**Kick-off: compact work-class underwater ROV**

A young subsea inspection contractor has its first offshore contracts for next season. It needs a tethered, electric, open-frame ROV that a small deck crew can run and repair. Its first vehicles must be at sea by then, so long waits for tooling won't do. We plan 12 a year. It is a premium product: a lost dive costs more than a better part.

**Needs**
- Work at 300 m in seawater, IP68.
- Thrust: 1,500 N ahead, 1,000 N sideways, 900 N up or down.
- Supply from the ship: 500 V DC, 18.5 kW, through a 17 mm tether with a fibre.
- Carry a 60 kg tool skid on four M12 bolts at the corners of a 770 mm square. With or without it, swim within 2 kg of neutral and 3 degrees of level.
- Cameras that look from straight up to straight down, and lamps for them.
- Points for the client's light line 700 mm outboard of the port side and 400 mm outboard of the starboard side, each good for 100 N.
- Body within 1,500 x 1,100 x 900 mm, not counting lifting gear or whatever carries the line.
- 290 kg in air on the lift wire, without a tool.

**Launch and recovery**
- The ship's 10 mm wire ends in an M16 stud. The lift must take 6,500 N, snatches included.
- The crew frees the vehicle from deck by a hand line. It must not come free while the wire carries it.

**Service**
- A thruster is changed on deck with hand tools.
- One cut or flooded thruster lead must not end the dive.

We have routing, machining, sheet-metal, welding and assembly shops, and regular suppliers for castings, mouldings, printed parts, extrusions, rubber, coatings, electronics and subsea fittings.

# The design

**What decides the design**

The sea presses with 1,025 x 9.81 x 300 = 3.0 MPa. The supply gives 18,500 / 500 = 37 A. The lift carries 6,500 N. Twelve vehicles a year repay jigs, but no moulds or dies.

**1. All the thrust from 37 A**

I take one thruster size: 510 N from 14 N m, at 6 A. Separate thrusters for each direction would need three ahead, two sideways and two vertical: seven, or 42 A. Four level thrusters set at an angle work in both level directions, so six are enough, at 36 A. The electronics take about 0.6 A more.

At 45 degrees they give 4 x 510 x cos 45 = 1,442 N ahead, which is too little. At 35 degrees they give 1,671 N ahead and 1,170 N sideways. The vertical pair gives 1,020 N.

**2. A thruster that doesn't fight the depth**

A dry motor housing would put 30 bar across the shaft seal, and the face seal is rated for 6. So the housing is full of oil. A spring, a piston and a rolling diaphragm hold the oil just over sea pressure: 66 N on 4,185 mm² is 0.16 bar. The piston has 5 mm of travel each way, and its stem shows the oil level.

A frameless motor drives the propeller directly: 14 N m rated, 22 N m peak, against 14 N m needed. There is no gearbox to wear. Two 6004 bearings take thrust both ways. A 6 mm pin drives the hub. At peak torque it carries 22 / 0.016 = 1,375 N on each shear plane, or 49 MPa.

The 246 mm propeller runs in a 250 mm duct. Its blades have the same section forward and astern, because sideways thrust needs half the level thrusters in reverse.

**3. A frame that weighs almost nothing in the sea**

A 40 kg aluminium frame would weigh 25 kg in water and need some 32 litres more foam. Polypropylene is lighter than water and doesn't corrode. The side plates are 30 mm thick, the floor and decks 25 mm. Stainless diagonal struts brace the large side windows, through which the level thrusters' wash passes.

The main floats lie on top for stability. Their foam weighs 250 kg/m³ and crushes at 5 MPa. The decks leave a 315 mm gap over the 290 mm vertical ducts, for their flow.

**4. Lifting past the foam**

The pull goes through a 316 stem and plate into two aluminium beams between the side plates. Each beam is 20 x 120 mm. It sees 3,250 x 840 / 4 = 683 N m, which is 21 MPa at its bolt holes.

A rigid stem would pass the whole moment of every fore-and-aft tether pull to the frame. A free pivot would let stem and latch fall when the wire goes slack. So the stem swings 75 degrees each way against two bronze washers: 2 x 0.3 x 4,700 N x 0.019 m = 54 N m.

Tipped level, stem and latch ask 23 x 9.81 x 0.34 = 77 N m, more than the washers give. So on deck a 6 mm pin goes through fork and plate, 31 mm above the pivot. Even then it carries 77 / 0.031 = 2,480 N, or 44 MPa on its two shear planes.

**5. A latch that opens only when slack**

A shackle would need a hand at the waterline. Instead, a latch slides down the tether over the stem, and two sprung pawls close under the stem's head. The load bears inboard of their pivots and shuts them. A pawl's tip must rise before it opens, so the hand line works only with a slack wire.

**6. Dry electronics, wet junctions**

Converter, multiplexer and control board need air, so they sit in an aluminium tube. At its thinnest, 9.5 mm, the hoop stress is 3.0 x 98.5 / 9.5 = 31 MPa. The flat caps, 18 mm thick, see more: about 1.24 x 3.0 x (90 / 18)² = 93 MPa in the middle. The stress round their port holes has still to be worked out. The chassis slides out with the rear cap.

The tether's junction box and the tilt unit are full of oil instead. They share a bought compensator at 0.3 bar.

**7. Looking up and down**

Two cameras sit above and below one shaft, so they nearly balance: even 3 kg, 20 mm off the axis, asks 0.6 N m. The bought worm gearmotor gives 10 N m and holds without a brake. Software stops it at 90 degrees, and a steel pin meets fixed screw heads at 95. A third camera is fixed, and two 30 W lamps hang under the deck.

**8. Lead that makes room for a tool**

Twenty-one lead weights, 64 kg in all, are screwed to the floor from above. As many come off as the skid weighs in the sea. That alone would spare the foam, but with all that lead and foam the vehicle is too heavy without a skid, so some foam must come and go with the skid.

**9. Holding the line clear**

Box-tube booms, 50 x 25 x 3 mm, put the line points 820 mm outboard to port and 443 mm to starboard. With 100 N at its point, the port boom sees 77 N m at its outer cleat, or 34 MPa through the screw holes. The starboard hanger sees about 75 MPa.

**10. Leads near propellers**

Each thruster has its own 10 A fuse. Small fuses and fusible resistors separate its logic and serial lines. The 500 V, fibre and 24 V connectors have different noses (18, 22 and 16 mm), so no plug fits a port of another kind. Clips and ties leave no free length of a hose or power lead that could reach a blade.

**How the shop makes it**

- Panels and floats: routed from sheet and block. Barrel nuts and flanged steel inserts take the main screw loads in the plastic.
- Thruster housings, pod and junction box: turned from 6061-T6 and anodised. At 72 thrusters a year a casting die doesn't pay, so the shapes are round, with holes drilled in jigs.
- Propellers: sintered nylon, 36 of each hand a year, without a mould.
- Saddles and pedestals: milled acetal, which doesn't scratch the anodising.
- Lift plate, pawls and levers: laser-cut 316. Plate and pawls are faced where they run in slots.
- Beams, booms and cleats: sawn stock, drilled in jigs.
- Bought: motors, bearings, seals, connectors, gearmotor, cameras, compensator, instruments and fasteners.

**Order of assembly**

1. Build each thruster on the bench, test it under vacuum, fill it with oil and bleed it.
2. Build pod, junction box, tilt unit, cameras and lamps.
3. Put pod, box, compensator, beacon, probe, weights and bow thrusters on the floor. Fit the floats and the other units to decks and beams.
4. Join floor, decks and beams to one side plate, then close with the other, which brings the port boom with it. Dowels carry the panels until their screws are in.
5. Fit the starboard boom, stem and latch. Plug and clip the leads, terminate the tether, fill the box.
6. Proof-load the lift and trim the vehicle in a tank.

For service, two band clamps and one plug free a thruster from its seat. The pod's chassis slides out aft. Jacking screws lift the junction box's lid with its fuses.

**Check against the brief**

- 12 a year: no piece needs a mould or die, but the shop hours are not worked out yet. First vehicles next season: to be confirmed with suppliers.
- 300 m, IP68: to be tested, housings at 4.5 MPa.
- Thrust: 1,671, 1,170 and 1,020 N by calculation. Sideways and one vertical direction count on equal thrust astern; to be tested in water.
- Supply: gland and termination fit the 17 mm tether, and its fibre runs to the pod. About 36.6 A of 37 at the vehicle; the voltage drop along the tether is to be tested. But 0.4 A x 500 V = 200 W is all that is left for losses in the tether, far too little for 300 m, so the control board caps the thrusters at 12 kW together. The four level ones take just that, 4 x 6 A x 500 V, so the cap leaves each direction its thrust, but not all at once. For the tether's losses it leaves 18.5 - 12 - 0.3 = 6.2 kW. At 37 A that would take 6,200 / 37 = 168 V of the 500 V for which the motors are rated, so the drop must be worked out and the motors wound for the voltage that arrives. At 332 V each would draw 3,000 / 332 = 9 A through its 10 A fuse. The thrust is to be tested at that voltage.
- Skid: bolt pattern and 60 kg provided for, by 13.5 mm holes on a 770 mm square; at rest each bolt carries 60 x 9.81 / 4 = 147 N. With all lead and foam, trim is estimated at 1 kg light and within 1.2 degrees; to be tested with and without a skid.
- Cameras: missed at the ends. The tilt turns 90 degrees both ways, but the fixed camera blocks the view straight up, and the floor blocks it straight down. The lamps are fixed and light only what lies ahead. The fixed camera and the compensator must move out of the tilting pair's view, the floor must open below it, and further lamps must point up and down.
- Line points: reach met, 820 and 443 mm against 700 and 400. At 100 N port boom and hanger are calculated; cleats and splice are to be pull-tested.
- Body: met, 1,340 x 970 x 805 mm, with the outer boom cleat, within 1,500 x 1,100 x 900.
- Mass: missed. I budget 288 kg with the latch, but the estimate is about 336 kg, of which 64 kg is lead. Without a skid, fifteen weights (46 kg) and the 54 litres of foam that carry them (13 kg) must come off, which leaves about 277 kg, to be weighed. To carry a skid, that foam must go back on, so it must be a float of its own. Trim and stability have to be worked out again.
- Lift at 6,500 N: the wire's M16 stud fits the bail's 17 mm hole. Beams calculated at 21 MPa, but the latch's bail and its 12 mm pawl shafts, cross-drilled 4 mm where they bend most, must be worked out before release; whole path to be proof-tested.
- Release only when slack: provided; to be tested.
- Thruster change with hand tools: to be tried on the first vehicle, above all for the vertical pair, which stands between the beams.
- One damaged lead: separated by fuses and resistors; to be tested.
- Cost: not costed.

**Weak spots**

- A 150 N level pull on the tether pitches the vehicle by an estimated 15 degrees, and further once lead and foam come off, so in a current the crew must pay it out slack. The buyer has yet to say how strong a current to expect.
- The stem's end stops have no buffer; the lift plate's ears must get pads. The latch must be laid over, not dropped. It can crush a hand, and the washers hold it only near upright, so on deck the crew locks the stem upright with the 6 mm pin before the wire goes slack, and draws it only once the wire is taut again, before the lift. The pin belongs to the deck kit and carries a red flag.
- The junction box's fuses and chopper and the thrusters' drive boards work in oil at 31 bar, and the suppliers must confirm that. The same goes for the stainless disc springs' force.
- The motor bridge's pin order must be checked against its data sheet before boards are ordered.

The model below has the holes for the stem's pin, but not yet the separate float, the pads for the stem's stops or the changes for the cameras. Mass, cameras, motor winding and the strength of latch and pod caps hold up its release; the power cap is software and can follow before the first dive.

design.py (build123d, millimetres) builds the pieces and their assembly, and ends with product, the parts list, where each made piece names the folder of its shop programs. Its other words: bodies: what moves as one, the first standing still; joins: how the copies of a body hold; joints: a tree, each at 0 in the pose drawn; stops: copies that meet at the end of a range; followers: pushed along until they touch; springs: their two ends; cables: drawn only; order: each copy with the way it comes from, and how far; show: about six seconds of the product at work; yearly: how many are made in a year; spec: the ratings, loads, sizes and flows of such a product; drives: what moves each axis; tools: tool points with their payload; balances: it walks, flies, swims or balances. Part 1 of 5:

FILE: design.py
"""Compact electric work ROV, 300 m class. The bow points to -y, port is +x."""

import math
from collections import defaultdict

from build123d import *


# ---------------------------------------------------------------- frame
WIDTH, HEIGHT = 900, 784
PLATE, PLATE_EDGE = 30, 6  # side plates: thickness, edge radius
INSIDE = WIDTH / 2 - PLATE
PANEL = 25  # floor and decks
FLOOR_TOP, DECK_UNDER = 40, 520
FLOOR_UNDER, DECK_TOP = FLOOR_TOP - PANEL, DECK_UNDER + PANEL
TOE_Y, STERN_Y, RAIL_TOP = -680, 655, 697
# Outlines are corners (x, y) or (x, y, radius).
SIDE_OUTLINE = [(TOE_Y, 0, 25), (STERN_Y, 0, 30), (STERN_Y, RAIL_TOP, 70), (-495, RAIL_TOP, 40), (-550, 630, 30), (-640, 630, 25),
                (-640, 480, 300), (-608, 185, 60), (TOE_Y, 135, 40)]
SIDE_WINDOW = [(-588, 510, 60), (-576, 255, 160), (-475, 90, 130), (560, 90, 100), (560, 510, 70)]
RELIEF, RELIEF_AT = (80, 145, 10), (560, 258)  # the stern posts are eased on the inside, where the ducts' wash passes
FLOOR_SCREWS_Y = (-645, -545, -445, -345, -245, 345, 445, 545, 625)
BOW_SCREWS_Y, STERN_SCREWS_Y = (-615, -420, -320), (270, 380, 490, 570, 620)
SPARE_SCREWS = [(-602, 465), (-618, 427), (150, 665)]  # short screws keep the threads for tool brackets clean
FRAME_SEAT, BARREL_X, BARREL_D, BARREL_LONG = 10, INSIDE - 26, 12, 20  # depth of the screws' seats; barrel nuts
BARREL_DEEP = (PANEL + BARREL_LONG) / 2
FLOOR_PINS_Y, BOW_PINS_Y, STERN_PINS_Y = (-595, 495), (-580, -270), (215, 530)  # dowels carry each panel until its screws are in
PANEL_PIN_D, PANEL_PIN_IN = 8, (18, 12)  # their depth in the panel and in the side plate
PIN_SEAT, PIN_SLOT = (PANEL_PIN_D + 0.2, PANEL_PIN_IN[1] + 1), 12  # the floor's dowels lie far apart, so the aft one has a slot along the keel line
SPINE, WASH_Y = 130, (-125, 300)  # the floor is open under the vertical thrusters
# Two runners under the floor's spine stand on deck with the side plates, and keep every screw head off it
KEEL_X, KEEL_WIDE, KEEL_Y, KEEL_SEAT = 105, 40, (-560, 640), 8
KEEL_SCREWS_Y = [KEEL_Y[0] + 40 + 160 * k for k in range(8)]
# Flanged inserts, pressed into a panel from its far side, end 0.2 under its face: a screw squeezes the plastic by that much, and then bears on steel
INSERT_D, INSERT_LONG, INSERT_FLANGE = 12, 20, (22, 2)
INSERT_SEAT = PANEL - INSERT_LONG - 0.2
PAYLOAD_Y = 200  # the middle of the lead, whose place a tool skid takes
SKID_HOLES = [(s * 385, PAYLOAD_Y + k * 385) for s in (1, -1) for k in (1, -1)]  # four M12 bolts hang the skid
DECK_FRONT, DECK_GAP = -685, (-150, 165)
NOTCH, NOTCH_BACK = 135, -390  # between the float's noses
SLOT, SLOT_Y = 50, (-596, -400)  # the deck's slot for the top camera
STRUT_TOPS_Y, STRUT_RUN, STRUT_Z = (-520, -192), 375, (530, 52)
STRUT_LENGTH = math.hypot(STRUT_RUN, STRUT_Z[0] - STRUT_Z[1])
BARREL_OD, BARREL_LENGTH, EYE_WIDE, EYE_LENGTH = 20, 300, 12, 180
BEAM_IN, BEAM_THICK, BEAM_Z = 80, 20, (560, 680)  # twin lift beams
BEAM_SCREWS_Z = (605, 665)
ROLLED, FACED = 20, 19  # lift plate and pawls are cut from rolled plate; the pawls and the plate's head are faced on both sides to fit their slots
LIFT_THICK, LIFT_SCREWS_Z, LIFT_FACED_Z = ROLLED, (575, 620, 665), 790
# The stem swings fore and aft on the lower pin, just over the floats, and so lies toward the tether's pull; the upper pin lands on the plate's ears
LIFT_PINS_Z, LIFT_PIN, LIFT_BUSH, LIFT_HEAD, LIFT_EAR, STEM_SWING = (835, 885), (16, 45), (16, 20, 15), 38, 62, 75
# A disc spring at each end of the lower pin squeezes the fork onto two dry bronze washers, so the stem and its latch stand when the wire is slack
FRICTION_WASHER, FRICTION_RECESS = (28, 48, 1.5), (48.2, 1)  # bore, outside, thickness; diameter and depth in the plate's head
DISC_SPRING, DISC_FITTED, DISC_SEAT = (16.3, 31.5, 2), 2.3, 34  # bore, outside, thickness; its height once the nut seats on the pin's shoulder
STEM_LOCK, STEM_LOCK_Z = 6.5, 866  # on deck a loose 6 mm pin through fork and plate keeps the stem upright; it comes out before the lift
BEAM_BOND = 20  # a stud under each beam takes a bonding wire
FITTED = 12.2  # holes for bolts and tubes of 12 that work as pins
TETHER_D, GRIP_AT, GRIP, GRIP_SCREWS, GRIP_SQUEEZE = 17, (44, 642), (55, 30, 16), 16.5, 0.4  # a clamp steadies the tether's slack tail
GRIP_COVER = 8  # its halves are plastic, and its cover plate is of the lift plate's steel, so the sea finds no unlike metals there

# ---------------------------------------------------------------- floats
FLOAT_HALF, FLOAT_CORNER = INSIDE - 3, 45
NOSE_Y, NOSE_TOP, NOSE_EDGE, HUMP_Y, HUMP_EDGE = -640, 712, 25, -525, 36  # the bow float: two low noses, and a hump behind them
NOSE_PLAN = [(FLOAT_HALF, DECK_GAP[0], FLOAT_CORNER), (FLOAT_HALF, NOSE_Y, 35), (NOTCH, NOSE_Y, 30), (NOTCH, NOTCH_BACK, 45)]
HUMP_PLAN = [NOSE_PLAN[0], (FLOAT_HALF, HUMP_Y, 190), (NOTCH, HUMP_Y, 85), NOSE_PLAN[-1]]
STERN_FLOAT_Y, STERN_TOP, STERN_EDGE, STERN_NOTCH = (170, 630), 805, 30, (150, 530)
STERN_PLAN = [(x, y, FLOAT_CORNER) for x, y in ((FLOAT_HALF, STERN_FLOAT_Y[0]), (FLOAT_HALF, STERN_FLOAT_Y[1]), (STERN_NOTCH[0], STERN_FLOAT_Y[1]), STERN_NOTCH)]
# All floats are of hydrostatic-grade PVC foam, 250 kg/m3, which crushes at 5 MPa
BLOCK, BLOCK_AT, BLOCK_CORNER, BLOCK_SCREWS = (255, 255, 85), (257.5, -282.5), 30, [(-60, -60), (-60, 60), (40, 70)]  # trim floats under the bow deck
GROOVE_Y, GROOVE_D, GROOVE_DEEP = -228, 20, 8
TIE_X, BOW_TIES_Y, STERN_TIES_Y, TIE_WELL = 345, (-540, -300), (240, 560), 40  # tie screws
SCOOP_Y, SCOOP_D = -520, 80
HOOP, HOOP_WALL, HOOP_DEEP, HOOP_AT = (130, 70), 4, 52, (300, -553)
STROBE, STROBES_X = 44, (-37, 10)

# ---------------------------------------------------------------- thruster: z runs from the duct's middle to the tail
VECTOR = 35  # degrees off the keel line
AXIS_Z, BOW_DUCT, STERN_DUCT, VERTICAL_DUCT = 280, (275, -425), (248, 540), (255, 475)
DUCT_OD, DUCT_EXIT_OD, DUCT_BORE, DUCT_LENGTH = 290, 266, 250, 90
STAY_Z, STAY_D, STAY_STUD, STAYS = 27, 12, 11, 4
PROP_D, PROP_PITCH, BLADES, PROP_Z = 246, 190, 3, (-46, -2)
BLADE_ROWS = [(24, 44, 13), (50, 68, 10), (85, 98, 7), (126, 126, 4)]  # radius, chord, thickness
HUB_D, PIN_Z, PIN_D, PIN_LENGTH, SPINNER_SEAT = (56, 66), -8, 6, 35, PROP_Z[0] - 9
BODY_D, WAIST_D, WAIST_Z, WAIST_LONG = 114, 110, 116, 70
NOSE_D, CAP_TOP, BEARINGS_Z, JOINT_Z, JOINT_SCREWS_Z, SPIGOT_END = 84, 16, 26, 54, 60, 75  # the nose's outside diameter, then places along z
JOINT_D, JOINT_STEP, NOSE_RING_Z = 104, 64, 71  # the screws lie in a wider step, so the O-ring passes their holes untouched
SEAL_D, SEAL_SEAT_D, SEAL_LIP_D, SEAL_Z = 17, 35, 21, (2, 10, 23)  # face seal: shaft, seat, the lip behind it; back of the seat, the faces, back of the head
CAP_SCREWS_R, DOME_SCREWS_R, BOARD_SCREWS_R = 27, 52, 38
STATOR_OD, STATOR_ID, AIR_GAP, STACK_Z, STACK, WINDING, ROTOR_BORE = 100, 74, 0.6, 83, 70, 7, 30
BULKHEAD_Z, PORT_Z, TAIL_Z, DOME_TOP, CHAMBER_D = (163, 179), 194, 210, 244, 88
REAR_BEARING_Z, REAR_FLOAT = BULKHEAD_Z[0] + 1, 0.5
REAR_POCKET_Z, REAR_POCKET_D = REAR_BEARING_Z + 11, 28
# A spring on the diaphragm holds the oil 0.15 bar over the sea; the piston has 5 mm each way
PISTON_D, PISTON_BOSS, PISTON_STROKE, PISTON_Z = 66, 16, 5, (TAIL_Z + 5.5, TAIL_Z + 8.5, TAIL_Z + 21)  # its face, its floor, its rim
DOME_ROOF, DOME_VENTS_R = PISTON_Z[2] + PISTON_STROKE, 14
# The piston's stem passes through the dome, where its head is the inward stop. Oil is pumped in at the valve, with the bleed plug up,
# until no more air comes; then the plug is shut, and the pump lifts the head 5 mm off its seat
OIL_STEM = (6, 16)
OIL_STEM_HEAD = PISTON_Z[2] + OIL_STEM[1]
OIL_SPRING = (2.5, 40, 2.5, 45, DOME_ROOF + 2 - PISTON_Z[1])  # wire, outside, coils, free and fitted length
PORT_FLAT, BOARD, DRIVE_BOARD_D, BOARD_SPACER = 55, 1.6, 84, 8
# The bridge is screwed to the bulkhead, on heat paste, and the sea cools it through the housing
BRIDGE, BRIDGE_Y, BRIDGE_ROWS = (36, 22.7, 3.1), 12, 14
BRIDGE_SCREWS = [(s * 16, BRIDGE_Y) for s in (1, -1)]
BRIDGE_LEADS = [(x, BRIDGE_Y - BRIDGE_ROWS) for x in [14.8 - 5.2 * k - 1.4 * n for k in range(3) for n in range(2)] + [-0.8 - 1.4 * k for k in range(11)]]
BRIDGE_LEADS += [(x, BRIDGE_Y + BRIDGE_ROWS) for x in (-15, -12, -9, -3, 3, 9, 15)]  # the leads' places
PHASE_PADS, BUS_PADS, LOGIC_PLUG, HALL_PLUG, HALL_HOLE = [(9, 32), (3, 32), (-3, 32)], [(22, 26), (29, 8)], (33, -13), (-31, -13), (-29, 0)
STAY_LENGTH = math.sqrt((DUCT_BORE / 2) ** 2 - (STAY_D / 2) ** 2) - NOSE_D / 2
# A pedestal is screwed to its foot plate by barrel nuts; four screws, reached from inside the frame, hold the plate on the panel's inserts
FOOT_THICK, FOOT_PLAN, FOOT_SCREWS = 10, [(48, 22, 6), (27, 47, 10), (-109, 47, 12)], [(x, s * 34) for x in (14, -95) for s in (1, -1)]
PEDESTAL_HIGH, PEDESTAL_THICK, PEDESTAL_EYE = AXIS_Z - FLOOR_TOP - FOOT_THICK, 40, 68
PEDESTAL_FOOT, PEDESTAL_SCREWS, PEDESTAL_NUT_D, PEDESTAL_NUTS_UP = (45, -75), (25, -55), 16, 28  # toward the tail, and toward the duct
BAND_WIDE, BAND_THICK, BANDS_AT, BAND_GROOVE = 12, 0.6, 18, 3
# Saddles: radius held, height to the axis, width, screws' distance from the middle, their thread and its depth
POD_WAIST = 197
SADDLES = {"Vertical": (WAIST_D / 2, BEAM_IN, 80, 28, 8, 22), "Pod": (POD_WAIST / 2, 145, 140, 50, 8, 22), "Instrument": (34, 65, 56, 18, 6, 17),
           "Probe": (34, 100, 56, 18, 6, 17), "Camera": (34, 44, 60, 23, 5, 12.5)}
SADDLE_LONG = WAIST_LONG - 0.4

# ---------------------------------------------------------------- cameras, lamps and tilt unit
CAN_D, CAN_THREAD, CAN_LONG, CAN_BORE, CAN_STEP, CAN_WALL, CAN_SCREWS = 68, 76, 148, 56, 118, 18, 24  # the housing's sizes, outside and inside
MODULE_TOP, CUSHION = 124, 1.6  # an O-ring of 2, squeezed to this, holds the camera or the LEDs down on their step
SHADE_Z, WINDOW_THICK, BEZEL_D, EYE_LONG, THERMAL_PAD = (MODULE_TOP + CUSHION, 140), 8, 84, 160, 0.5
DOWEL_Z, DOWEL_D, DOWEL_IN = 40, 4, (3, 7)  # a dowel sets each camera upright; its depth in the housing and in the seat
LAMP_X, LAMP_Z, LAMP_FRONT = 370, 434, -645
TOP_CAMERA_FRONT, TOP_SADDLE_Y = -638, -512
STRIP, STRIP_BEND, STRIP_SCREWS, LAMP_ROWS, BOOM_ROWS = 8, 15, 18, (32,), (32, 58)  # bent hangers under the deck, and their rows of screws
TRAY_THICK, TRAY_SCREWS = 5, [(s * 68, y) for s in (1, -1) for y in (-496, -474)]
TILT_Y, TILT_Z, TILT_X, TILT_EYES, TILT_FRONT = -552, 380, 55, 52, -645
TILT_BOX, TILT_DEEP, TILT_FLOOR, TILT_LID, GASKET = (38, -40, DECK_UNDER - TILT_Z), 74, 34, 8, 1.5
TILT_POCKET = (27, -28, 112)
TILT_LID_SCREWS = [(s * 32.5, y) for s in (1, -1) for y in (-20, 42, 104)] + [(0, -34), (0, 120)]
TILT_TOP_SCREWS = [(x, z) for x in (-22, 22) for z in (15, 59)]
GEARBOX_SCREWS, GEARBOX_HIGH, TILT_PORT = [(x, y) for x in (-19, 19) for y in (-16, 38)], 34, (0, 80)
TILT_OIL, TILT_BLEED = (0, 0), (0, 103)  # the box is full of oil, so its lip seal sees no depth
CRADLE, CRADLE_LONG, TILT_FLAT = 60, 70, 4.98
TILT_RANGE, TILT_OVERRUN = 90, 5  # the controller's limits, and how far behind them the stops lie
TILT_PIN, TILT_PIN_Z, TILT_STOP, TILT_STOP_R = (8, 40), -5, (8, 14), 26  # a pin across the shaft meets the heads of two screws in the housing's face

# ---------------------------------------------------------------- pod and junction box
POD_Y, POD_LONG, POD_OD, POD_BORE, POD_CAP, POD_SPIGOT, POD_PORTS_R = -40, 460, 200, 180, 18, 28, 52
POD_Z, POD_SADDLES_Y = FLOOR_TOP + SADDLES["Pod"][1], (30, 350)
POD_SCREW_ANGLES, POD_JACKS, BOX_JACKS = (45, 135, 240, 300), (0, 180), (30, 210)  # a cap fits one way only; M5 screws in the jacking threads push cap and lid off
# The chassis hangs on the rear cap and slides out aft; its far end lies on a runner and docks with the front cap.
POD_ROOM = POD_LONG - 2 * POD_SPIGOT
DOCK, DOCK_SCREWS, DOCK_PINS = (110, 24, 22), 73, 48
CHASSIS, CHASSIS_Y, CHASSIS_LONG, CHASSIS_HALF, CHASSIS_SCREWS = 3, -20, POD_ROOM - DOCK[2] - 0.5, 75, [(60, -42), (-60, -42)]
RUNNER_AT, RUNNER_THICK, RUNNER_R, RUNNER_LOW, RUNNER_SCREWS = 345, 12, POD_BORE / 2 - 1.4, -70, 40
LEAK_PROBE, LEAK_TOP, LEAK_TIP, LEAK_SCREWS = (14, 38, 6), -44, -87, [(0, -51), (0, -62)]  # on the runner; its electrodes end just over the tube's floor
CONTROL_BOARD, CONTROL_AT, CONTROL_HOLES, STANDOFF = (120, 110), 279, (54, 49), 10
CONTROL_PLUGS = {"link": (46, -36), "port lamp": (28, -48), "tilt": (9, -48), "upper camera": (-9, -48), "starboard lamp": (-28, -48), "lower camera": (-46, -36),
                 "compass": (46, 36), "top camera": (32, 48), "depth": (16, 48), "multiplexer": (0, 48), "beacon": (-18, 48), "probe": (-35, 48), "supply": (-48, 34), "leak": (-52, -10)}
# Bought units on the chassis: size across, along and high; place across and along. The converter sheds its heat into the cap, far from the compass.
POD_UNITS = {"Converter": ((118, 62, 34), (0, 47)), "Multiplexer": ((100, 90, 26), (0, 127)), "Compass": ((42, 42, 24), (-45, 198)),
             "Docking plug": ((DOCK[0], 24, DOCK[1] / 2 - CHASSIS_Y), (0, CHASSIS_LONG - 12))}
BOX_Y, BOX_OD, BOX_BORE, BOX_HIGH, BOX_FLOOR, BOX_LID, BOX_PORTS_R = -300, 220, 196, 100, 12, 14, 70
BOX_BOARD_D, BOX_BOARD, BOX_POSTS_R, BOX_POST, CORES_HOLE = 186, 2, 38, 45, 16
# Once the box is drained, the lid lifts out with its board, whose fuses and screw terminals then lie open on the underside.
TERMINALS, CHOPPER_PLUG = [(-8.5, -21.5), (-24.5, -37.5)], (5, -62)
CHOPPER, CHOPPER_SCREWS = (110, 60, 19), [(47, 0), (-47, 0)]
BOX_OIL_OUT, BOX_BLEED, BOX_DRAIN = (31, -31), (-31, 31), (0, 0.5 - BOX_OD / 2, BOX_FLOOR + 8)  # the box is filled and drained at a valve toward the bow
# Earth studs, on bare metal: inside the pod's caps, on its chassis, under the box's lid and on its floor
POD_EARTHS, CHASSIS_EARTHS, LID_EARTHS, BOX_EARTH = [(45, 62), (-45, 62)], [(62, 110), (62, 195)], [(-36, -36), (36, 36)], (-72, 0)
EARTH_LUG, SERRATED = (0.8, 17, 2), (5.3, 10, 0.6)  # the lug's thickness, and where its wire leaves; the washers that bond caps to tube and lid to box
POD_BOND, BOX_BOND = (0, 80), (0, 92)  # outside studs, from which a wire goes to the anodes' beams
PORT_THREAD = 16  # bulkhead connectors, M16 x 1.5
# No plug fits another family's connector: diameter of the nose, flats, names of the connector and of its plugs.
CONNECTORS = {"24 V": (16, 22, "Bulkhead connector", "plug"), "power": (18, 22, "Power connector", "power plug"), "hybrid": (22, 27, "Hybrid connector", "hybrid plug")}

# ---------------------------------------------------------------- on the floor
WEIGHT, WEIGHT_SEAT = (85, 60, 55), 12  # each is screwed from above into an insert in the floor
WEIGHTS_AT = [(-266, -603), (-176, -603), (152, -603), (242, -603)]
# With these it is level and 1 kg light in the sea, where they weigh 58 kg; a payload of 60 kg takes their place
WEIGHTS_AT += [(s * x, y) for s in (1, -1) for y, row in ((610, (140, 230, 320)), (540, (140, 320)), (470, (230, 320)), (-230, (185,))) for x in row] + [(-185, -300)]
COMPENSATOR_AT, BEACON_AT, PROBE_AT = (0, -590), (-335, -195), (-255, 370)
ANODES_X = (-130, 130)

# ---------------------------------------------------------------- where the leads are clipped
CLIP_HIGH, CLIP_SCREW = 15, 13
DECK_RUNS = {"port lamp": [(96, -158), (120, -430), (250, -440)], "starboard lamp": [(-96, -158), (-120, -430), (-250, -440)], "tilt": [(76, -165), (96, -390)],
             "upper camera": [(-76, -180), (-106, -480), (-106, -585)], "lower camera": [(-58, -180), (-90, -480), (-90, -585)], "top camera": [(-12, -130), (-4, -330)]}
# Clips and ties leave no free length of a hose or a 500 V lead that could reach a propeller
HOSE_D, POWER_LEAD_D, HOSE_TIES = 8, 10, 70
HOSE_RUN = [(215, TILT_Y), (215, -466), (62, -448), (BOX_OIL_OUT[0], BOX_Y + BOX_OIL_OUT[1])]  # under the deck, from the tilt unit to the junction box
POWER_RUN = [(36, -120), (27, -235)]  # a vertical thruster's lead under the deck
BEAM_RUN = [(x, VERTICAL_DUCT[1] + PORT_Z - drop) for x, drop in ((VERTICAL_DUCT[0] - PORT_FLAT - 30, 0), (POWER_RUN[0][0], 0), (POWER_RUN[0][0], 130))]  # and on the front beam
FLOOR_RUN = [(-110, 460), (-110, 155), (-110, -150), (-250, -190), (-250, -345)]
STERN_LEAD_ANGLE, STRAP_Y = 58, 150  # the stern thrusters' leads lie on the pod, so far from its top

# ---------------------------------------------------------------- booms
BOOM, BOOM_WALL, SLEEVE, SLEEVE_WALL, SLEEVE_LONG = (50, 25), 3, (60, 35), 4.5, 160
# Each boom: its root (x, y, z), the angle at which it runs outboard from there, its length.
STARBOARD_BOOM, PORT_BOOM = ((-175, -672, 410), -8, 760), ((335, -558, 330), 6, 1030)
PORT_SPLICE, SLEEVE_BOLTS, TIP_MITRE, TIP_BAND, TIP_HOLE = 480, 30, 35, 180, 35  # the port boom's band and the starboard boom's hole, from their tips
# Saw cuts: start, end, and the mitre at the end.
STARBOARD_CUTS, ROOT_CUTS, ARM_CUTS = (0, STARBOARD_BOOM[2] - 10, TIP_MITRE / 2), (0, PORT_SPLICE - 0.5, 0), (PORT_SPLICE + 0.5, PORT_BOOM[2] - 18, TIP_MITRE)
CLEAT, CLEAT_WALL, CLEAT_HIGH, CLEAT_POST_HOLES = 70, 10, 60, 17
CLEAT_BOOM_HOLE = {1: (50, -7), -1: (28, 0)}  # port, starboard: from the plate, and above the cleat's middle
POST_Y = -604

# ---------------------------------------------------------------- lift stem and lock latch
STEM_D, STEM_BORE, STEM_Z, STEM_SLOT_TOP, STEM_WINDOW = 52, 22, (812, 1200), 922, (945, 1050)  # bore and window
STEM_SLOT, STEM_FLAT = FACED + 2 * (FRICTION_WASHER[2] - FRICTION_RECESS[1]), LIFT_PIN[1] / 2
NECK_D, NECK_Z, STEM_NOSE = 36, (1110, 1128, 1146), (6, 10)  # the neck's foot, its root and the head's underside; the nose's taper
TERMINATION_THREAD, TERMINATION_IN, TERMINATION_HOLE, STIFFENER = 30, 22, (25, 30), (38, 120)  # the tether's strength member is potted here, under a bend stiffener
LATCH_D, LATCH_Z, LATCH_FLOOR, LATCH_WALL, LATCH_TURN, GUIDE_THICK = 145, (1083, 1330), 72, 10, -28, 24
# The latch runs down the tether, the nose parts its two sprung pawls, and it lands on the nose 8 mm after they have shut.
# To open, a pawl's tip must rise 4.7 mm, so the line frees the vehicle only while the wire is slack
OVERRUN, PAWL_X, PAWL_Z, PAWL_THICK, PAWL_BOSS, PAWL_TAIL, PAWL_SWING, PAWL_SLOT = 8, 38, 1110, FACED, 10.5, 28, 20, FACED + 0.5
PAWL_SHAFT_D, PAWL_SHAFT_Y, PAWL_FACE, PAWL_PIN = 12, (-86, 40), -54, (4, 20)
PAWL_BUSH = (PAWL_SHAFT_D, 14, 20)  # one each side of a pawl; bores and pin holes go through, so a punch takes the latch apart
PAWL_SPRING_X, PAWL_SPRING_SEATS = 19.5, (10, 2)  # from the pivot; depth in the guide and in the pawl
PAWL_SPRING = (1.5, 12, 9, 47, PAWL_Z - LATCH_Z[0] + sum(PAWL_SPRING_SEATS))  # wire, outside, coils, free and fitted length
# Levers on the shafts, in front of the body: the line pulls one, and its finger lifts the other's.
LEVER_Y, LEVER_THICK, FINGER_Z, FINGER, LINE_EYE = -76, 8, 24, (48, 52, 8), (10, 53)  # fingers: the two lengths, and their height
STOP_R, STOP_ANGLE, STOP_PIN, STOP_HOLE = 20, 45, (6, 30), 14  # a pin in a wide hole of the lever ends its swing both ways
FAIRLEAD, FAIRLEAD_ANGLE, FAIRLEAD_Z = (16, 42, 33), 230, 1190  # diameter, length, and where the line passes
LINER_BORE, LINER_MOUTH, LINER_SLOT = 42, (72, 1270), 44
BAIL_WIDE, BAIL_THICK, BAIL_BEND, BAIL_TOP, BAIL_BOLT_Z, CROSSHEAD = 40, 8, 8, 1470, 1305, 20
BAIL_HALF, BAIL_FOOT, BAIL_SEAT = LATCH_D / 2 - LATCH_WALL, BAIL_BOLT_Z - 22, LATCH_D / 2 - 1  # its legs lie on flats in the bore
STUD_LONG = 52
FLAG, FLAG_Z, FLAG_SCREWS = (50, 50, 2), 1178, 14

# ---------------------------------------------------------------- standards
PITCH = {3: 0.5, 4: 0.7, 5: 0.8, 6: 1, 8: 1.25, 10: 1.5, 12: 1.75, 16: 1.5, 25: 1.5, 30: 1.5}
CLEAR = {3: 3.4, 4: 4.5, 5: 5.5, 6: 6.6, 8: 9, 10: 11, 12: 13.5, 16: 17}
SEAT = {4: 8, 5: 10, 6: 11, 8: 15, 10: 18}  # counterbores for ISO 4762
WASHERS = {6: (6.4, 12, 1.6), 8: (8.4, 16, 1.6), 10: (10.5, 20, 2), 12: (13, 24, 2.5)}  # ISO 7089: bore, outside, thickness; one lies under each head on plastic
CAP_HEAD = {3: (5.5, 2.5), 4: (7, 3), 5: (8.5, 4), 6: (10, 5), 8: (13, 6), 10: (16, 8), 12: (18, 10), 16: (24, 14)}  # diameter, key
SHOULDERS = {6: (5, 9.5, 10, 4.5, 3), 16: (12, 18, 24, 11, 8)}  # ISO 7379: thread and its length, head and its height, key
NUTS = {6: (10, 5.2, 7), 8: (13, 6.8, 9.2), 10: (16, 8.4, 11.4), 12: (18, 10.8, 14.4), 16: (24, 14.8, 19.6)}  # flats, height, with nylon
BEARINGS = {"6004": (20, 27, 42, 12), "6002": (15, 20.4, 32, 9), "6003": (17, 22.8, 35, 10)}  # bore, inner ring, outside, width
BASE = (Align.CENTER, Align.CENTER, Align.MIN)
HANG = (Align.CENTER, Align.CENTER, Align.MAX)
X, Y, Z = Vector(1, 0, 0), Vector(0, 1, 0), Vector(0, 0, 1)


# ================================================================ sketches and holes
def outline(corners, plane=Plane.XY):
    """A sketch through corners, rounded where they have a radius."""
    with BuildSketch(plane) as sketch:
        Polygon(*[c[:2] for c in corners], align=None)
        for x, y, *radius in corners:
            if radius:
                fillet(sketch.vertices().sort_by_distance((x, y, 0))[0], radius[0])
    return sketch.sketch


def section(corners):
    """Half the section (radius, z) of a turned piece."""
    return outline(corners, Plane.XZ)


def both_sides(corners):
    return corners + [(-c[0], *c[1:]) for c in reversed(corners)]


def ring_groove(r, z, cord, way=1):
    """Corners of an O-ring groove in a spigot of radius r, for a squeeze of a fifth."""
    root, half = r - 0.8 * cord, way * 0.7 * cord
    return [(r, z - half), (root, z - half), (root, z + half), (r, z + half)]


def spot(origin, z=Z, x=None):
    return Location(Plane(origin=origin, z_dir=z) if x is None else Plane(origin=origin, x_dir=x, z_dir=z))


def circle_of(r, count, z=0, start=0):
    return [Rot(0, 0, start + k * 360 / count) * Pos(r, 0, z) for k in range(count)]


def at_angles(r, angles, z):
    return [Rot(0, 0, angle) * Pos(r, 0, z) for angle in angles]


def radial(r, z, count, start=45):
    """Places round the z axis that face outward."""
    return [p * Rot(0, 90, 0) for p in circle_of(r, count, z, start)]


def cut_hole(corners):
    rim = [(0, 0, 1), (corners[0][0], 0, 1), *[(r, 0, z) for r, z in corners[1:]]]
    add(Solid.revolve(Face(Wire.make_polygon(rim)), 360, Axis.Z), mode=Mode.SUBTRACT)


def drilled(d, depth):
    """A hole along -z that ends in the drill's point."""
    cut_hole([(d / 2, 0), (d / 2, -depth), (0, -depth - 0.3 * d)])


def bored(d, depth):
    cut_hole([(d / 2, 0), (d / 2, -depth), (0, -depth)])


def tapped(d, depth):
    """A blind thread; the tap drill goes three pitches deeper."""
    core, end = (d - PITCH[d]) / 2, depth + 3 * PITCH[d]
    cut_hole([(d / 2, 0), (d / 2, -depth), (core, -depth), (core, -end), (0, -end - 0.6 * core)])


def counterbored(d, seat, depth):
    cut_hole([(SEAT[d] / 2, 0), (SEAT[d] / 2, -seat), (CLEAR[d] / 2, -seat), (CLEAR[d] / 2, -depth), (0, -depth)])


def washer_seat(d, seat, depth):
    """A counterbore that takes a washer; seat: how deep the screw's head bears."""
    _, od, thick = WASHERS[d]
    bored(od + 1, seat + thick)
    bored(CLEAR[d], depth)


def countersunk(d, depth):
    head = 1.12 * d
    add(Solid.revolve(Face(Wire.make_polygon([(0, 0, 1), (head + 1, 0, 1), (CLEAR[d] / 2, 0, CLEAR[d] / 2 - head), (CLEAR[d] / 2, 0, -depth), (0, 0, -depth)])),
                      360, Axis.Z), mode=Mode.SUBTRACT)


def hexagon(flats, z, high):
    with BuildSketch(Plane.XY.offset(z)) as sketch:
        RegularPolygon(flats / 2, 6, major_radius=False)
    return Solid.extrude(sketch.sketch.face(), Z * high)


def turned(corners):
    with BuildPart() as piece:
        revolve(section(corners), Axis.Z)
    return piece.part


def ring(bore, od, z0, z1):
    return turned([(bore / 2, z0), (od / 2, z0), (od / 2, z1), (bore / 2, z1)])


# ================================================================ where the main units stand
def toward_tail(side, end):
    """A level thruster's axis. end: -1 at the bow, where the tails point inboard; 1 at the stern."""
    return Vector(side * end * math.sin(math.radians(VECTOR)), -math.cos(math.radians(VECTOR)), 0)


def thruster_spot(side, end):
    x, y = STERN_DUCT if end > 0 else BOW_DUCT
    axis = toward_tail(side, end)
    return spot((side * x, y, AXIS_Z), axis, Z.cross(axis) * -side)


def pedestal_spot(side, end):
    return spot((thruster_spot(side, end) * Pos(0, 0, WAIST_Z)).position, toward_tail(side, end), (Z * -end).cross(toward_tail(side, end)))


def foot_spot(side, end):
    """On the panel, under a pedestal; x runs toward the thruster's tail."""
    return pedestal_spot(side, end) * spot((0, -PEDESTAL_HIGH - FOOT_THICK, 0), Y, Z)


def foot_screws(end):
    """Places on the panel, under both foot plates."""
    return [foot_spot(s, end) * Pos(p) for s in (1, -1) for p in FOOT_SCREWS]


def saddle_spot(kind, x, y, axis, base=FLOOR_TOP):
    return spot((x, y, base + SADDLES[kind][1]), axis, Z.cross(axis))


def saddle_screws(kind, at=Location()):
    _, high, _, apart, _, _ = SADDLES[kind]
    return [at * spot((s * apart, -high, 0), -Y) for s in (1, -1)]


def boom_spot(side):
    """z runs outboard along the boom, x upward across it."""
    root, angle, _ = PORT_BOOM if side > 0 else STARBOARD_BOOM
    cos, sin = math.cos(math.radians(angle)), math.sin(math.radians(angle))
    return spot(root, (side * cos, 0, sin), (-side * sin, 0, cos))


def cleat_spot(side):
    """The corner between the side plate and the boom; x runs inboard, y across the post."""
    (x, y, z), angle, _ = PORT_BOOM if side > 0 else STARBOARD_BOOM
    out, up = CLEAT_BOOM_HOLE[side]
    rise = (INSIDE - out - abs(x)) * math.tan(math.radians(angle))
    return spot((side * INSIDE, y - side * BOOM[1] / 2, round(z + rise - up)), Z, X * -side)


def cleat_spots(side):
    """The longer port boom has a second cleat, turned over, outside the post."""
    inner = cleat_spot(side)
    return [inner] + [inner * Pos(-PLATE, 0, 0) * Rot(0, 180, 0)] * (side > 0)


def cleat_post_screws(side):
    return [(POST_Y, cleat_spot(side).position.Z + s * CLEAT_POST_HOLES) for s in (1, -1)]


def cleat_boom_screws(side):
    """Places on the inside of the boom's wall."""
    x, z = CLEAT_BOOM_HOLE[side]
    return [at * spot((x, -BOOM_WALL, z), -Y) for at in cleat_spots(side)]


def hanger_screws(rows):
    return [spot((s * STRIP_SCREWS, y, -STRIP), -Z) for y in rows for s in (1, -1)]


def clips_along(run, z, up):
    """One in the middle of each straight; x runs with the lead."""
    return [spot((Vector(a) + Vector(b)) / 2 + Z * z, up, (Vector(b) - Vector(a)).normalized()) for a, b in zip(run, run[1:])]


FLOOR_SADDLES = [*[("Pod", saddle_spot("Pod", 0, y, Y)) for y in POD_SADDLES_Y], ("Instrument", saddle_spot("Instrument", *COMPENSATOR_AT, X)),
                 ("Instrument", saddle_spot("Instrument", *BEACON_AT, Y)), ("Probe", saddle_spot("Probe", *PROBE_AT, X))]
TOP_SADDLE = saddle_spot("Camera", 0, TOP_SADDLE_Y, -Y, DECK_UNDER)
VERTICAL_SADDLES = [spot((s * VERTICAL_DUCT[0], 0, VERTICAL_DUCT[1] + WAIST_Z), Z, -X) for s in (1, -1)]
TILT_SPOT = spot((TILT_X, TILT_Y, TILT_Z), X, Y)
BOX_SPOT = Pos(0, BOX_Y, FLOOR_TOP)
BOX_SCREWS_R = (BOX_OD + BOX_BORE) / 4
POD_SPOT = spot((0, POD_Y, POD_Z), Y, -X)
LATCH_SPOT = Pos(0, 0, -OVERRUN) * Rot(0, 0, LATCH_TURN)  # the vehicle stands on deck, so the latch rests on the stem's nose
BOOM_HANGER_AT = (boom_spot(-1) * Pos(0, 0, SLEEVE_LONG / 2 - SLEEVE_BOLTS)).position
# Hangers stand on the deck's underside, with the leg's front face at y = 0.
LAMP_HANGERS = [Pos(s * LAMP_X, LAMP_FRONT + EYE_LONG, DECK_UNDER) for s in (1, -1)]
BOOM_HANGER = Pos(BOOM_HANGER_AT.X, BOOM_HANGER_AT.Y + SLEEVE[1] / 2, DECK_UNDER)
HANGERS = [*[("Lamp hanger", at, LAMP_ROWS) for at in LAMP_HANGERS], ("Boom hanger", BOOM_HANGER, BOOM_ROWS)]
DECK_CLIPS = [at for run in [*DECK_RUNS.values(), HOSE_RUN] for at in clips_along(run, DECK_UNDER, -Z)]
POWER_CLIPS = [at for s in (1, -1) for at in clips_along([(s * x, y) for x, y in POWER_RUN], DECK_UNDER, -Z)]
BEAM_CLIPS = [at for s in (1, -1) for at in clips_along([(s * x, 0, z) for x, z in BEAM_RUN], 0, -Y)]  # on a beam's inner face
FLOOR_INSERTS = WEIGHTS_AT + [(p.position.X, p.position.Y) for p in foot_screws(-1)]
STERN_INSERTS = [(p.position.X, p.position.Y) for p in foot_screws(1)]
FLOOR_CLIPS = clips_along(FLOOR_RUN, FLOOR_TOP, Z)
# How far along its seat each camera's dowel stands.
SADDLE_DOWEL, CRADLE_DOWEL = DOWEL_Z - (TOP_CAMERA_FRONT + EYE_LONG - TOP_SADDLE_Y), DOWEL_Z - (TILT_FRONT + EYE_LONG - TILT_Y)
STRUT_BOLTS = [p for y in STRUT_TOPS_Y for p in ((y, STRUT_Z[0]), (y + STRUT_RUN, STRUT_Z[1]))]
BEAM_SCREWS = [(s * (BEAM_IN + BEAM_THICK / 2), z) for s in (1, -1) for z in BEAM_SCREWS_Z]
FLOOR_ROW = [(y, FLOOR_TOP - PANEL / 2) for y in FLOOR_SCREWS_Y]
DECK_ROW = [(y, DECK_TOP - PANEL / 2) for y in BOW_SCREWS_Y + STERN_SCREWS_Y]
FIXED_PIN, SLOTTED_PIN = [(y, FLOOR_TOP - PANEL / 2) for y in FLOOR_PINS_Y]
PANEL_PINS = [FIXED_PIN] + [(y, DECK_TOP - PANEL / 2) for y in BOW_PINS_Y + STERN_PINS_Y]
BLOCK_TIES = [(s * (BLOCK_AT[0] + x), BLOCK_AT[1] + y) for s in (1, -1) for x, y in BLOCK_SCREWS]


def plan(places, z):
    """The same places, seen from above, at height z."""
    return [(p.position.X, p.position.Y, z) for p in places]


# ================================================================ frame
def side_plate(side):
    """Lies on its inner face; x runs aft on the port plate and forward on the starboard one."""
    flip = lambda corners: [(side * c[0], *c[1:]) for c in corners]
    on_top = lambda points: [(side * y, z, PLATE) for y, z in points]
    with BuildPart() as plate:
        extrude(outline(flip(SIDE_OUTLINE)), PLATE, dir=Z)
        extrude(outline(flip(SIDE_WINDOW)), PLATE, dir=Z, mode=Mode.SUBTRACT)
        fillet(plate.edges().group_by(Axis.Z)[0] + plate.edges().group_by(Axis.Z)[-1], PLATE_EDGE)
        with BuildSketch():
            with Locations(*flip([RELIEF_AT])):
                RectangleRounded(*RELIEF[:2], 8)
        extrude(amount=RELIEF[2], mode=Mode.SUBTRACT)
        with Locations(*on_top(FLOOR_ROW + DECK_ROW + BEAM_SCREWS)):
            washer_seat(8, FRAME_SEAT, PLATE)
        with Locations(*on_top(SPARE_SCREWS)):
            bored(WASHERS[8][1] + 1, FRAME_SEAT + WASHERS[8][2])
            bored(8, PLATE)  # tapped M8
        with Locations(*[spot((side * y, z, 0), -Z) for y, z in PANEL_PINS]):
            bored(*PIN_SEAT)
        with BuildSketch():
            with Locations(*flip([SLOTTED_PIN])):
                SlotOverall(PIN_SLOT, PIN_SEAT[0])
        extrude(amount=PIN_SEAT[1], mode=Mode.SUBTRACT)
        with Locations(*on_top(STRUT_BOLTS)):
            washer_seat(10, FRAME_SEAT, PLATE)
        with Locations(*on_top(cleat_post_screws(side))):
            if side > 0:
                bored(CLEAR[8], PLATE)
            else:
                washer_seat(8, FRAME_SEAT, PLATE)
    return plate.part


def make_port_plate():
    return side_plate(1)


def make_starboard_plate():
    return side_plate(-1)


def barrel_spots(rows, z, up):
    return [spot((s * BARREL_X, y, z), up, X) for s in (1, -1) for y in rows]


def edge_spots(rows, z):
    return [spot((s * INSIDE, y, z), X * s) for s in (1, -1) for y in rows]


def barrel_holes(rows, pins, up):
    """A screw hole in both edges of a panel at each y, and across it a blind hole that grips the barrel nut; up: the face that stays open."""
    with Locations(*barrel_spots(rows, PANEL * (up.Z > 0), up)):
        bored(BARREL_D - 0.1, BARREL_DEEP)
    with Locations(*edge_spots(rows, PANEL / 2)):
        drilled(CLEAR[8], 42)
    with Locations(*edge_spots(pins, PANEL / 2)):
        drilled(PANEL_PIN_D - 0.1, PANEL_PIN_IN[0])


def insert_holes(points, up):
    """up: the face in which the flanges are sunk."""
    with Locations(*[spot((x, y, PANEL * (up.Z > 0)), up) for x, y in points]):
        bored(INSERT_FLANGE[0] + 1, INSERT_SEAT)
        bored(INSERT_D - 0.1, PANEL)


def make_floor():
    half = [(190, -640, 30), (235, TOE_Y + 5, 30), (INSIDE, TOE_Y + 5), (INSIDE, WASH_Y[0]), (SPINE, WASH_Y[0], 50), (SPINE, WASH_Y[1], 50),
            (INSIDE, WASH_Y[1]), (INSIDE, STERN_Y - 10)]
    with BuildPart() as floor:
        extrude(outline(both_sides(half)), PANEL, dir=Z)
        barrel_holes(FLOOR_SCREWS_Y, FLOOR_PINS_Y, Z)
        insert_holes(FLOOR_INSERTS, -Z)
        for kind, at in FLOOR_SADDLES:
            with Locations(*plan(saddle_screws(kind, at), PANEL)):
                bored(CLEAR[SADDLES[kind][4]], PANEL)
        with Locations(*plan([BOX_SPOT * p for p in circle_of(BOX_SCREWS_R, 4, start=45)], PANEL)):
            bored(CLEAR[6], PANEL)
        with Locations(*[(x, y, PANEL) for x, y in SKID_HOLES]):
            bored(CLEAR[12], PANEL)
        with Locations(*plan([at * Pos(CLIP_SCREW, 0, 0) for at in FLOOR_CLIPS], PANEL), *[(s * KEEL_X, y, PANEL) for s in (1, -1) for y in KEEL_SCREWS_Y]):
            bored(6, PANEL)  # tapped M6
    return floor.part


def make_floor_runner():
    """Drawn with its sole up."""
    with BuildPart() as runner:
        with BuildSketch():
            with Locations((0, sum(KEEL_Y) / 2)):
                SlotOverall(KEEL_Y[1] - KEEL_Y[0], KEEL_WIDE, rotation=90)
        extrude(amount=FLOOR_UNDER)
        fillet(runner.edges().group_by(Axis.Z)[-1], PLATE_EDGE)
        with Locations(*[(0, y, FLOOR_UNDER) for y in KEEL_SCREWS_Y]):
            washer_seat(6, KEEL_SEAT, FLOOR_UNDER)
    return runner.part


def make_bow_deck():
    pocket, (first, second) = INSIDE - 32, STRUT_TOPS_Y  # the struts' eyes lie in notches
    half = [(SLOT, SLOT_Y[1], 12), (SLOT, SLOT_Y[0], 5), (NOTCH, SLOT_Y[0], 12), (NOTCH, DECK_FRONT, 12), (INSIDE, DECK_FRONT, 8), (INSIDE, first - 24),
            (pocket, first - 24, 10), (pocket, first + 26, 10), (INSIDE, first + 26), (INSIDE, second - 24), (pocket, second - 24, 10), (pocket, DECK_GAP[0], 8)]
    with BuildPart() as deck:
        extrude(outline(both_sides(half)), PANEL, dir=Z)
        barrel_holes(BOW_SCREWS_Y, BOW_PINS_Y, -Z)
        with Locations(*[(s * TIE_X, y, PANEL) for s in (1, -1) for y in BOW_TIES_Y]):
            bored(CLEAR[10], PANEL)
        with Locations(*plan([TILT_SPOT * Pos(x, 0, z) for x, z in TILT_TOP_SCREWS], PANEL)):
            washer_seat(6, 7, PANEL)
        fittings = [at * p for _, at, rows in HANGERS for p in hanger_screws(rows)] + [at * Pos(CLIP_SCREW, 0, 0) for at in DECK_CLIPS + POWER_CLIPS]
        with Locations(*plan(fittings, PANEL), *[(x, y, PANEL) for x, y in TRAY_SCREWS]):
            bored(6, PANEL)  # tapped M6
        with Locations(*[(x, y, PANEL) for x, y in BLOCK_TIES]):
            bored(10, PANEL)  # tapped M10
    return deck.part


def make_stern_deck():
    with BuildPart() as deck:
        extrude(outline(both_sides([(INSIDE, DECK_GAP[1]), (INSIDE, STERN_Y - 10)])), PANEL, dir=Z)
        barrel_holes(STERN_SCREWS_Y, STERN_PINS_Y, -Z)
        with Locations(*[(s * TIE_X, y, PANEL) for s in (1, -1) for y in STERN_TIES_Y]):
            bored(CLEAR[10], PANEL)
        insert_holes(STERN_INSERTS, Z)
    return deck.part


def make_strut_barrel():
    with BuildPart() as barrel:
        Cylinder(BARREL_OD / 2, BARREL_LENGTH)
        with Locations(*[spot(Z * s * BARREL_LENGTH / 2, Z * s) for s in (1, -1)]):
            tapped(10, 30)
    return barrel.part


def make_lift_beam():
    """Its inner face lies on y = 0; both beams carry the same holes."""
    with BuildPart() as beam:
        with Locations((0, BEAM_THICK / 2, BEAM_Z[0])):
            Box(2 * INSIDE, BEAM_THICK, BEAM_Z[1] - BEAM_Z[0], align=BASE)
        with Locations(*[spot((s * INSIDE, BEAM_THICK / 2, z), X * s) for s in (1, -1) for z in BEAM_SCREWS_Z]):
            tapped(8, 24)
        saddles = [p.position for at in VERTICAL_SADDLES for p in saddle_screws("Vertical", at)]
        with Locations(*[spot((p.X, BEAM_THICK, p.Z), Y) for p in saddles]):
            bored(CLEAR[8], BEAM_THICK)
        with Locations(*[spot((0, BEAM_THICK, z), Y) for z in LIFT_SCREWS_Z]):
            bored(CLEAR[10], BEAM_THICK)
        with Locations(spot((BEAM_BOND, BEAM_THICK / 2, BEAM_Z[0]), -Z)):
            tapped(4, 9)
        with Locations(*[spot((x, BEAM_THICK, LIFT_SCREWS_Z[1]), Y) for x in ANODES_X], *[at * Pos(CLIP_SCREW, 0, 0) for at in BEAM_CLIPS]):
            bored(6, BEAM_THICK)  # tapped M6
    return beam.part


def lift_outline():
    """Drawn flat: x runs fore and aft, y upward. It widens as the moment of a sideways pull grows."""
    pivot, crown = LIFT_PINS_Z[0], LIFT_PINS_Z[0] + LIFT_HEAD
    ear = lambda out: tuple(Vector(LIFT_PIN[0] / 2, out).rotate(Axis.Z, -STEM_SWING) + Y * pivot)[:2]  # on the face that the upper pin meets
    half = [(BEAM_IN, BEAM_Z[0]), (BEAM_IN, BEAM_Z[1], 30), (*ear(LIFT_EAR), 5), (*ear(LIFT_HEAD - 2), 6), (LIFT_HEAD / 2, crown, 25)]
    return outline(both_sides(half))

def make_lift_plate():
    with BuildPart() as plate:
        extrude(lift_outline(), LIFT_THICK, dir=Z)
        with Locations(*[(0, LIFT_FACED_Z, z) for z in (0, LIFT_THICK)]):
            Box(2 * BEAM_IN, STEM_SLOT_TOP - LIFT_FACED_Z, ROLLED - FACED, align=(Align.CENTER, Align.MIN, Align.CENTER), mode=Mode.SUBTRACT)
        with Locations(*[spot((0, LIFT_PINS_Z[0], (LIFT_THICK + s * FACED) / 2), Z * s) for s in (1, -1)]):
            bored(*FRICTION_RECESS)
        with Locations((0, LIFT_PINS_Z[0], LIFT_THICK)):
            bored(LIFT_BUSH[1], LIFT_THICK)  # H7
        with Locations((0, STEM_LOCK_Z, LIFT_THICK)):
            bored(STEM_LOCK, LIFT_THICK)
        with Locations(*[(GRIP_AT[0] + s * GRIP_SCREWS, GRIP_AT[1], LIFT_THICK) for s in (1, -1)]):
            bored(10, LIFT_THICK)  # tapped M10
        with Locations(*[spot((s * BEAM_IN, z, LIFT_THICK / 2), X * s) for s in (1, -1) for z in LIFT_SCREWS_Z]):
            tapped(10, 28)
    return plate.part


# ================================================================ floats: closed-cell foam under a yellow skin
def rounded_block(corners, top, edge):
    with BuildPart() as block:
        extrude(outline(corners, Plane.XY.offset(DECK_TOP)), top - DECK_TOP, dir=Z)
        fillet(block.edges().group_by(Axis.Z)[-1], edge)
    return block.part


def tie_holes(rows, top):
    with Locations(*[(s * TIE_X, y, NOSE_TOP) for s in (1, -1) for y in rows]):
        bored(14, NOSE_TOP - DECK_TOP)
    with Locations(*[(s * TIE_X, y, top) for s in (1, -1) for y in rows if y > HUMP_Y]):
        bored(TIE_WELL, top - NOSE_TOP)


def make_bow_float():
    proud = GROOVE_D / 2 - GROOVE_DEEP
    nose = rounded_block([*NOSE_PLAN[1:3], (NOTCH, GROOVE_Y - 30, 30), (FLOAT_HALF, GROOVE_Y - 30, 30)], NOSE_TOP, NOSE_EDGE)  # its back lies inside the hump
    with BuildPart() as block:
        add(rounded_block(both_sides(HUMP_PLAN), HEIGHT, HUMP_EDGE))
        add([nose, mirror(nose, Plane.YZ, mode=Mode.PRIVATE)])
        with BuildLine() as path:
            FilletPolyline(*[(s * (FLOAT_HALF + proud), GROOVE_Y, z) for s, z in ((1, DECK_TOP), (1, HEIGHT + proud), (-1, HEIGHT + proud), (-1, DECK_TOP))], radius=HUMP_EDGE + proud)
        with BuildSketch(Plane.XY.offset(DECK_TOP)):
            with Locations((FLOAT_HALF + proud, GROOVE_Y)):
                Circle(GROOVE_D / 2)
        sweep(path=path.line, mode=Mode.SUBTRACT)
        with Locations(*[(s * TIE_X, SCOOP_Y, HEIGHT) for s in (1, -1)]):
            bored(SCOOP_D, HEIGHT - NOSE_TOP)
        tie_holes(BOW_TIES_Y, HEIGHT)
    return block.part


def make_stern_float():
    with BuildPart() as block:
        add(rounded_block(both_sides(STERN_PLAN), STERN_TOP, STERN_EDGE))
        tie_holes(STERN_TIES_Y, STERN_TOP)
    return block.part


def make_trim_float():
    """Turned over, it serves the other side."""
    with BuildPart() as block:
        with BuildSketch():
            RectangleRounded(*BLOCK[:2], BLOCK_CORNER)
        extrude(amount=BLOCK[2])
        with Locations(*[(x, y, BLOCK[2]) for x, y in BLOCK_SCREWS]):
            bored(12, BLOCK[2])
        with Locations((TIE_X - BLOCK_AT[0], BOW_TIES_Y[1] - BLOCK_AT[1], BLOCK[2])):
            bored(TIE_WELL, BLOCK[2])  # the nut of the bow float's tie
    return block.part


def make_strobe_hoop():
    wide, high = HOOP
    bolt = (TIE_X - HOOP_AT[0], BOW_TIES_Y[0] - HOOP_AT[1])
    with BuildPart() as hoop:
        Box(wide, HOOP_DEEP, high, align=BASE)
        with Locations((0, 0, HOOP_WALL)):
            Box(wide - 2 * HOOP_WALL, HOOP_DEEP, high - 2 * HOOP_WALL, align=BASE, mode=Mode.SUBTRACT)
        with Locations((*bolt, high)):
            bored(SEAT[10], HOOP_WALL)
        with Locations((*bolt, HOOP_WALL)):
            bored(CLEAR[10], HOOP_WALL)
        with Locations(*[spot((x + s * 12, 0, 0), -Z) for x in STROBES_X for s in (1, -1)]):
            countersunk(4, HOOP_WALL)
    return hoop.part


# ================================================================ thruster
def make_duct():
    bore, od, end = DUCT_BORE / 2, DUCT_OD / 2, DUCT_LENGTH / 2
    with BuildPart() as duct:
        revolve(section([(bore, -end), (DUCT_EXIT_OD / 2, -end, 3), (od, STAY_Z - 9, 40), (od, end, 9), (bore, end, 10)]), Axis.Z)
        with Locations(*radial(od, STAY_Z, STAYS)):
            countersunk(5, od - bore + 1)
    return duct.part


def make_duct_stay():
    """Screws into the nose; the duct is screwed to its outer end."""
    r = STAY_D / 2
    with BuildPart() as stay:
        revolve(section([(0, -STAY_STUD), (2.4, -STAY_STUD), (3, 0.6 - STAY_STUD), (3, -2), (2.3, -2), (2.3, 0), (r, 0), (r, STAY_LENGTH), (0, STAY_LENGTH)]), Axis.Z)
        with Locations(Z * STAY_LENGTH):
            tapped(5, 13)
    return stay.part


def blade_section(radius, chord, thick, hand):
    slope = math.atan(PROP_PITCH / (2 * math.pi * radius))
    with BuildSketch(Plane((radius, 0, sum(PROP_Z) / 2), (0, math.cos(slope), hand * math.sin(slope)), X)) as sketch:
        with BuildLine():  # the same forward and astern, with blunt edges
            for s in (1, -1):
                ThreePointArc((-chord / 2, s * 0.7), (0, s * thick / 2), (chord / 2, s * 0.7))
                Line((s * chord / 2, -0.7), (s * chord / 2, 0.7))
        make_face()
    return sketch.sketch


def propeller(hand):
    with BuildPart() as blade:
        loft([blade_section(*row, hand) for row in BLADE_ROWS])
        Cylinder(PROP_D / 2, DUCT_LENGTH * 2, mode=Mode.INTERSECT)
    with BuildPart() as prop:
        revolve(section([(0, PROP_Z[0]), (HUB_D[0] / 2, PROP_Z[0]), (HUB_D[1] / 2, PROP_Z[1]), (0, PROP_Z[1])]), Axis.Z, mode=Mode.ADD)
        with PolarLocations(0, BLADES, start_angle=60):
            add(blade.part)
        with Locations((0, 0, PROP_Z[1])):
            bored(16.3, PROP_Z[1] - PROP_Z[0])
            Box(PIN_LENGTH + 2, PIN_D + 0.3, PROP_Z[1] - PIN_Z + PIN_D / 2, align=HANG, mode=Mode.SUBTRACT)  # takes the drive pin
    return prop.part


def make_right_propeller():
    return propeller(1)


def make_left_propeller():
    return propeller(-1)


def make_spinner():
    z, seat, floor = PROP_Z[0], WASHERS[6][1] / 2 + 0.5, SPINNER_SEAT + WASHERS[6][2]
    with BuildPart() as spinner:
        revolve(section([(CLEAR[6] / 2, z), (HUB_D[0] / 2, z), (HUB_D[0] / 2 - 5, z - 20, 12), (seat, z - 20), (seat, floor), (CLEAR[6] / 2, floor)]), Axis.Z)
    return spinner.part


def make_thruster_shaft():
    """Bearing seats k5; the seal's step is smaller, so the rings pass it freely. The rotor is bonded against the collar."""
    end, front, seat, rear, shoulder = PROP_Z[0] + 1, 10.003, ROTOR_BORE / 2 - 0.015, 7.503, BEARINGS_Z + 24
    tail = REAR_BEARING_Z + BEARINGS["6002"][3] + 0.5
    with BuildPart() as shaft:
        revolve(section([(0, end), (7.5, end), (8, end + 0.5), (8, -1.5), (SEAL_D / 2, 0), (SEAL_D / 2, SEAL_Z[2]), (front - 0.3, SEAL_Z[2]), (front, SEAL_Z[2] + 0.3),
                         (front, BEARINGS_Z - 1.3), (9.5, BEARINGS_Z - 1.3), (9.5, BEARINGS_Z),
                         (front, BEARINGS_Z), (front, shoulder), (12.5, shoulder), (12.5, STACK_Z - 6), (18, STACK_Z - 6), (18, STACK_Z), (seat, STACK_Z),
                         (seat, STACK_Z + STACK + 1), (seat - 1, STACK_Z + STACK + 2), (seat - 1, REAR_BEARING_Z - REAR_FLOAT), (9.5, REAR_BEARING_Z - REAR_FLOAT),
                         (9.5, REAR_BEARING_Z), (rear, REAR_BEARING_Z), (rear, tail - 0.5), (rear - 0.5, tail), (0, tail)]), Axis.Z)
        with Locations(spot((0, 0, end), -Z)):
            tapped(6, 23)
        with Locations(spot((8, 0, PIN_Z), X)):
            bored(PIN_D, 17)
    return shaft.part


def make_seal_cap():
    """Carries the face seal's seat; its spigot clamps the front bearings' outer rings."""
    spigot, seat, lip = 20.98, SEAL_SEAT_D / 2, SEAL_LIP_D / 2
    with BuildPart() as cap:
        revolve(section([(lip, 0), (HUB_D[1] / 2 + 1, 0), (NOSE_D / 2, CAP_TOP - 2), (NOSE_D / 2, CAP_TOP), (spigot, CAP_TOP), *ring_groove(spigot, CAP_TOP + 4.5, 2),
                         (spigot, BEARINGS_Z - 0.5), (spigot - 0.5, BEARINGS_Z), (seat + 0.5, BEARINGS_Z), (seat, BEARINGS_Z - 1.5), (seat, SEAL_Z[0]), (lip, SEAL_Z[0])]), Axis.Z)
        with Locations(*[p * Rot(180, 0, 0) for p in circle_of(CAP_SCREWS_R, 4)]):
            counterbored(4, 8, CAP_TOP)
    return cap.part


def make_thruster_nose():
    spigot, step, shoulder = STATOR_OD / 2 - 0.02, JOINT_D / 2 - 0.03, BEARINGS_Z + 24
    with BuildPart() as nose:
        revolve(section([(21.6, CAP_TOP), (NOSE_D / 2, CAP_TOP), (NOSE_D / 2, STAY_Z + 8), (BODY_D / 2, JOINT_Z - 2), (BODY_D / 2, JOINT_Z), (step, JOINT_Z),
                         (step, JOINT_STEP - 0.5), (step - 0.5, JOINT_STEP), (spigot, JOINT_STEP), *ring_groove(spigot, NOSE_RING_Z, 2.5), (spigot, SPIGOT_END - 0.5), (spigot - 0.5, SPIGOT_END),
                         (17, SPIGOT_END), (17, shoulder), (21, shoulder), (21, CAP_TOP + 1.5)]), Axis.Z)
        with Locations(*[p * Rot(180, 0, 0) for p in circle_of(CAP_SCREWS_R, 4, CAP_TOP)]):
            tapped(4, 10)
        with Locations(*radial(NOSE_D / 2, STAY_Z, STAYS)):
            tapped(6, STAY_STUD + 2)
        with Locations(*radial(step, JOINT_SCREWS_Z, 4)):
            tapped(4, 13)
    return nose.part
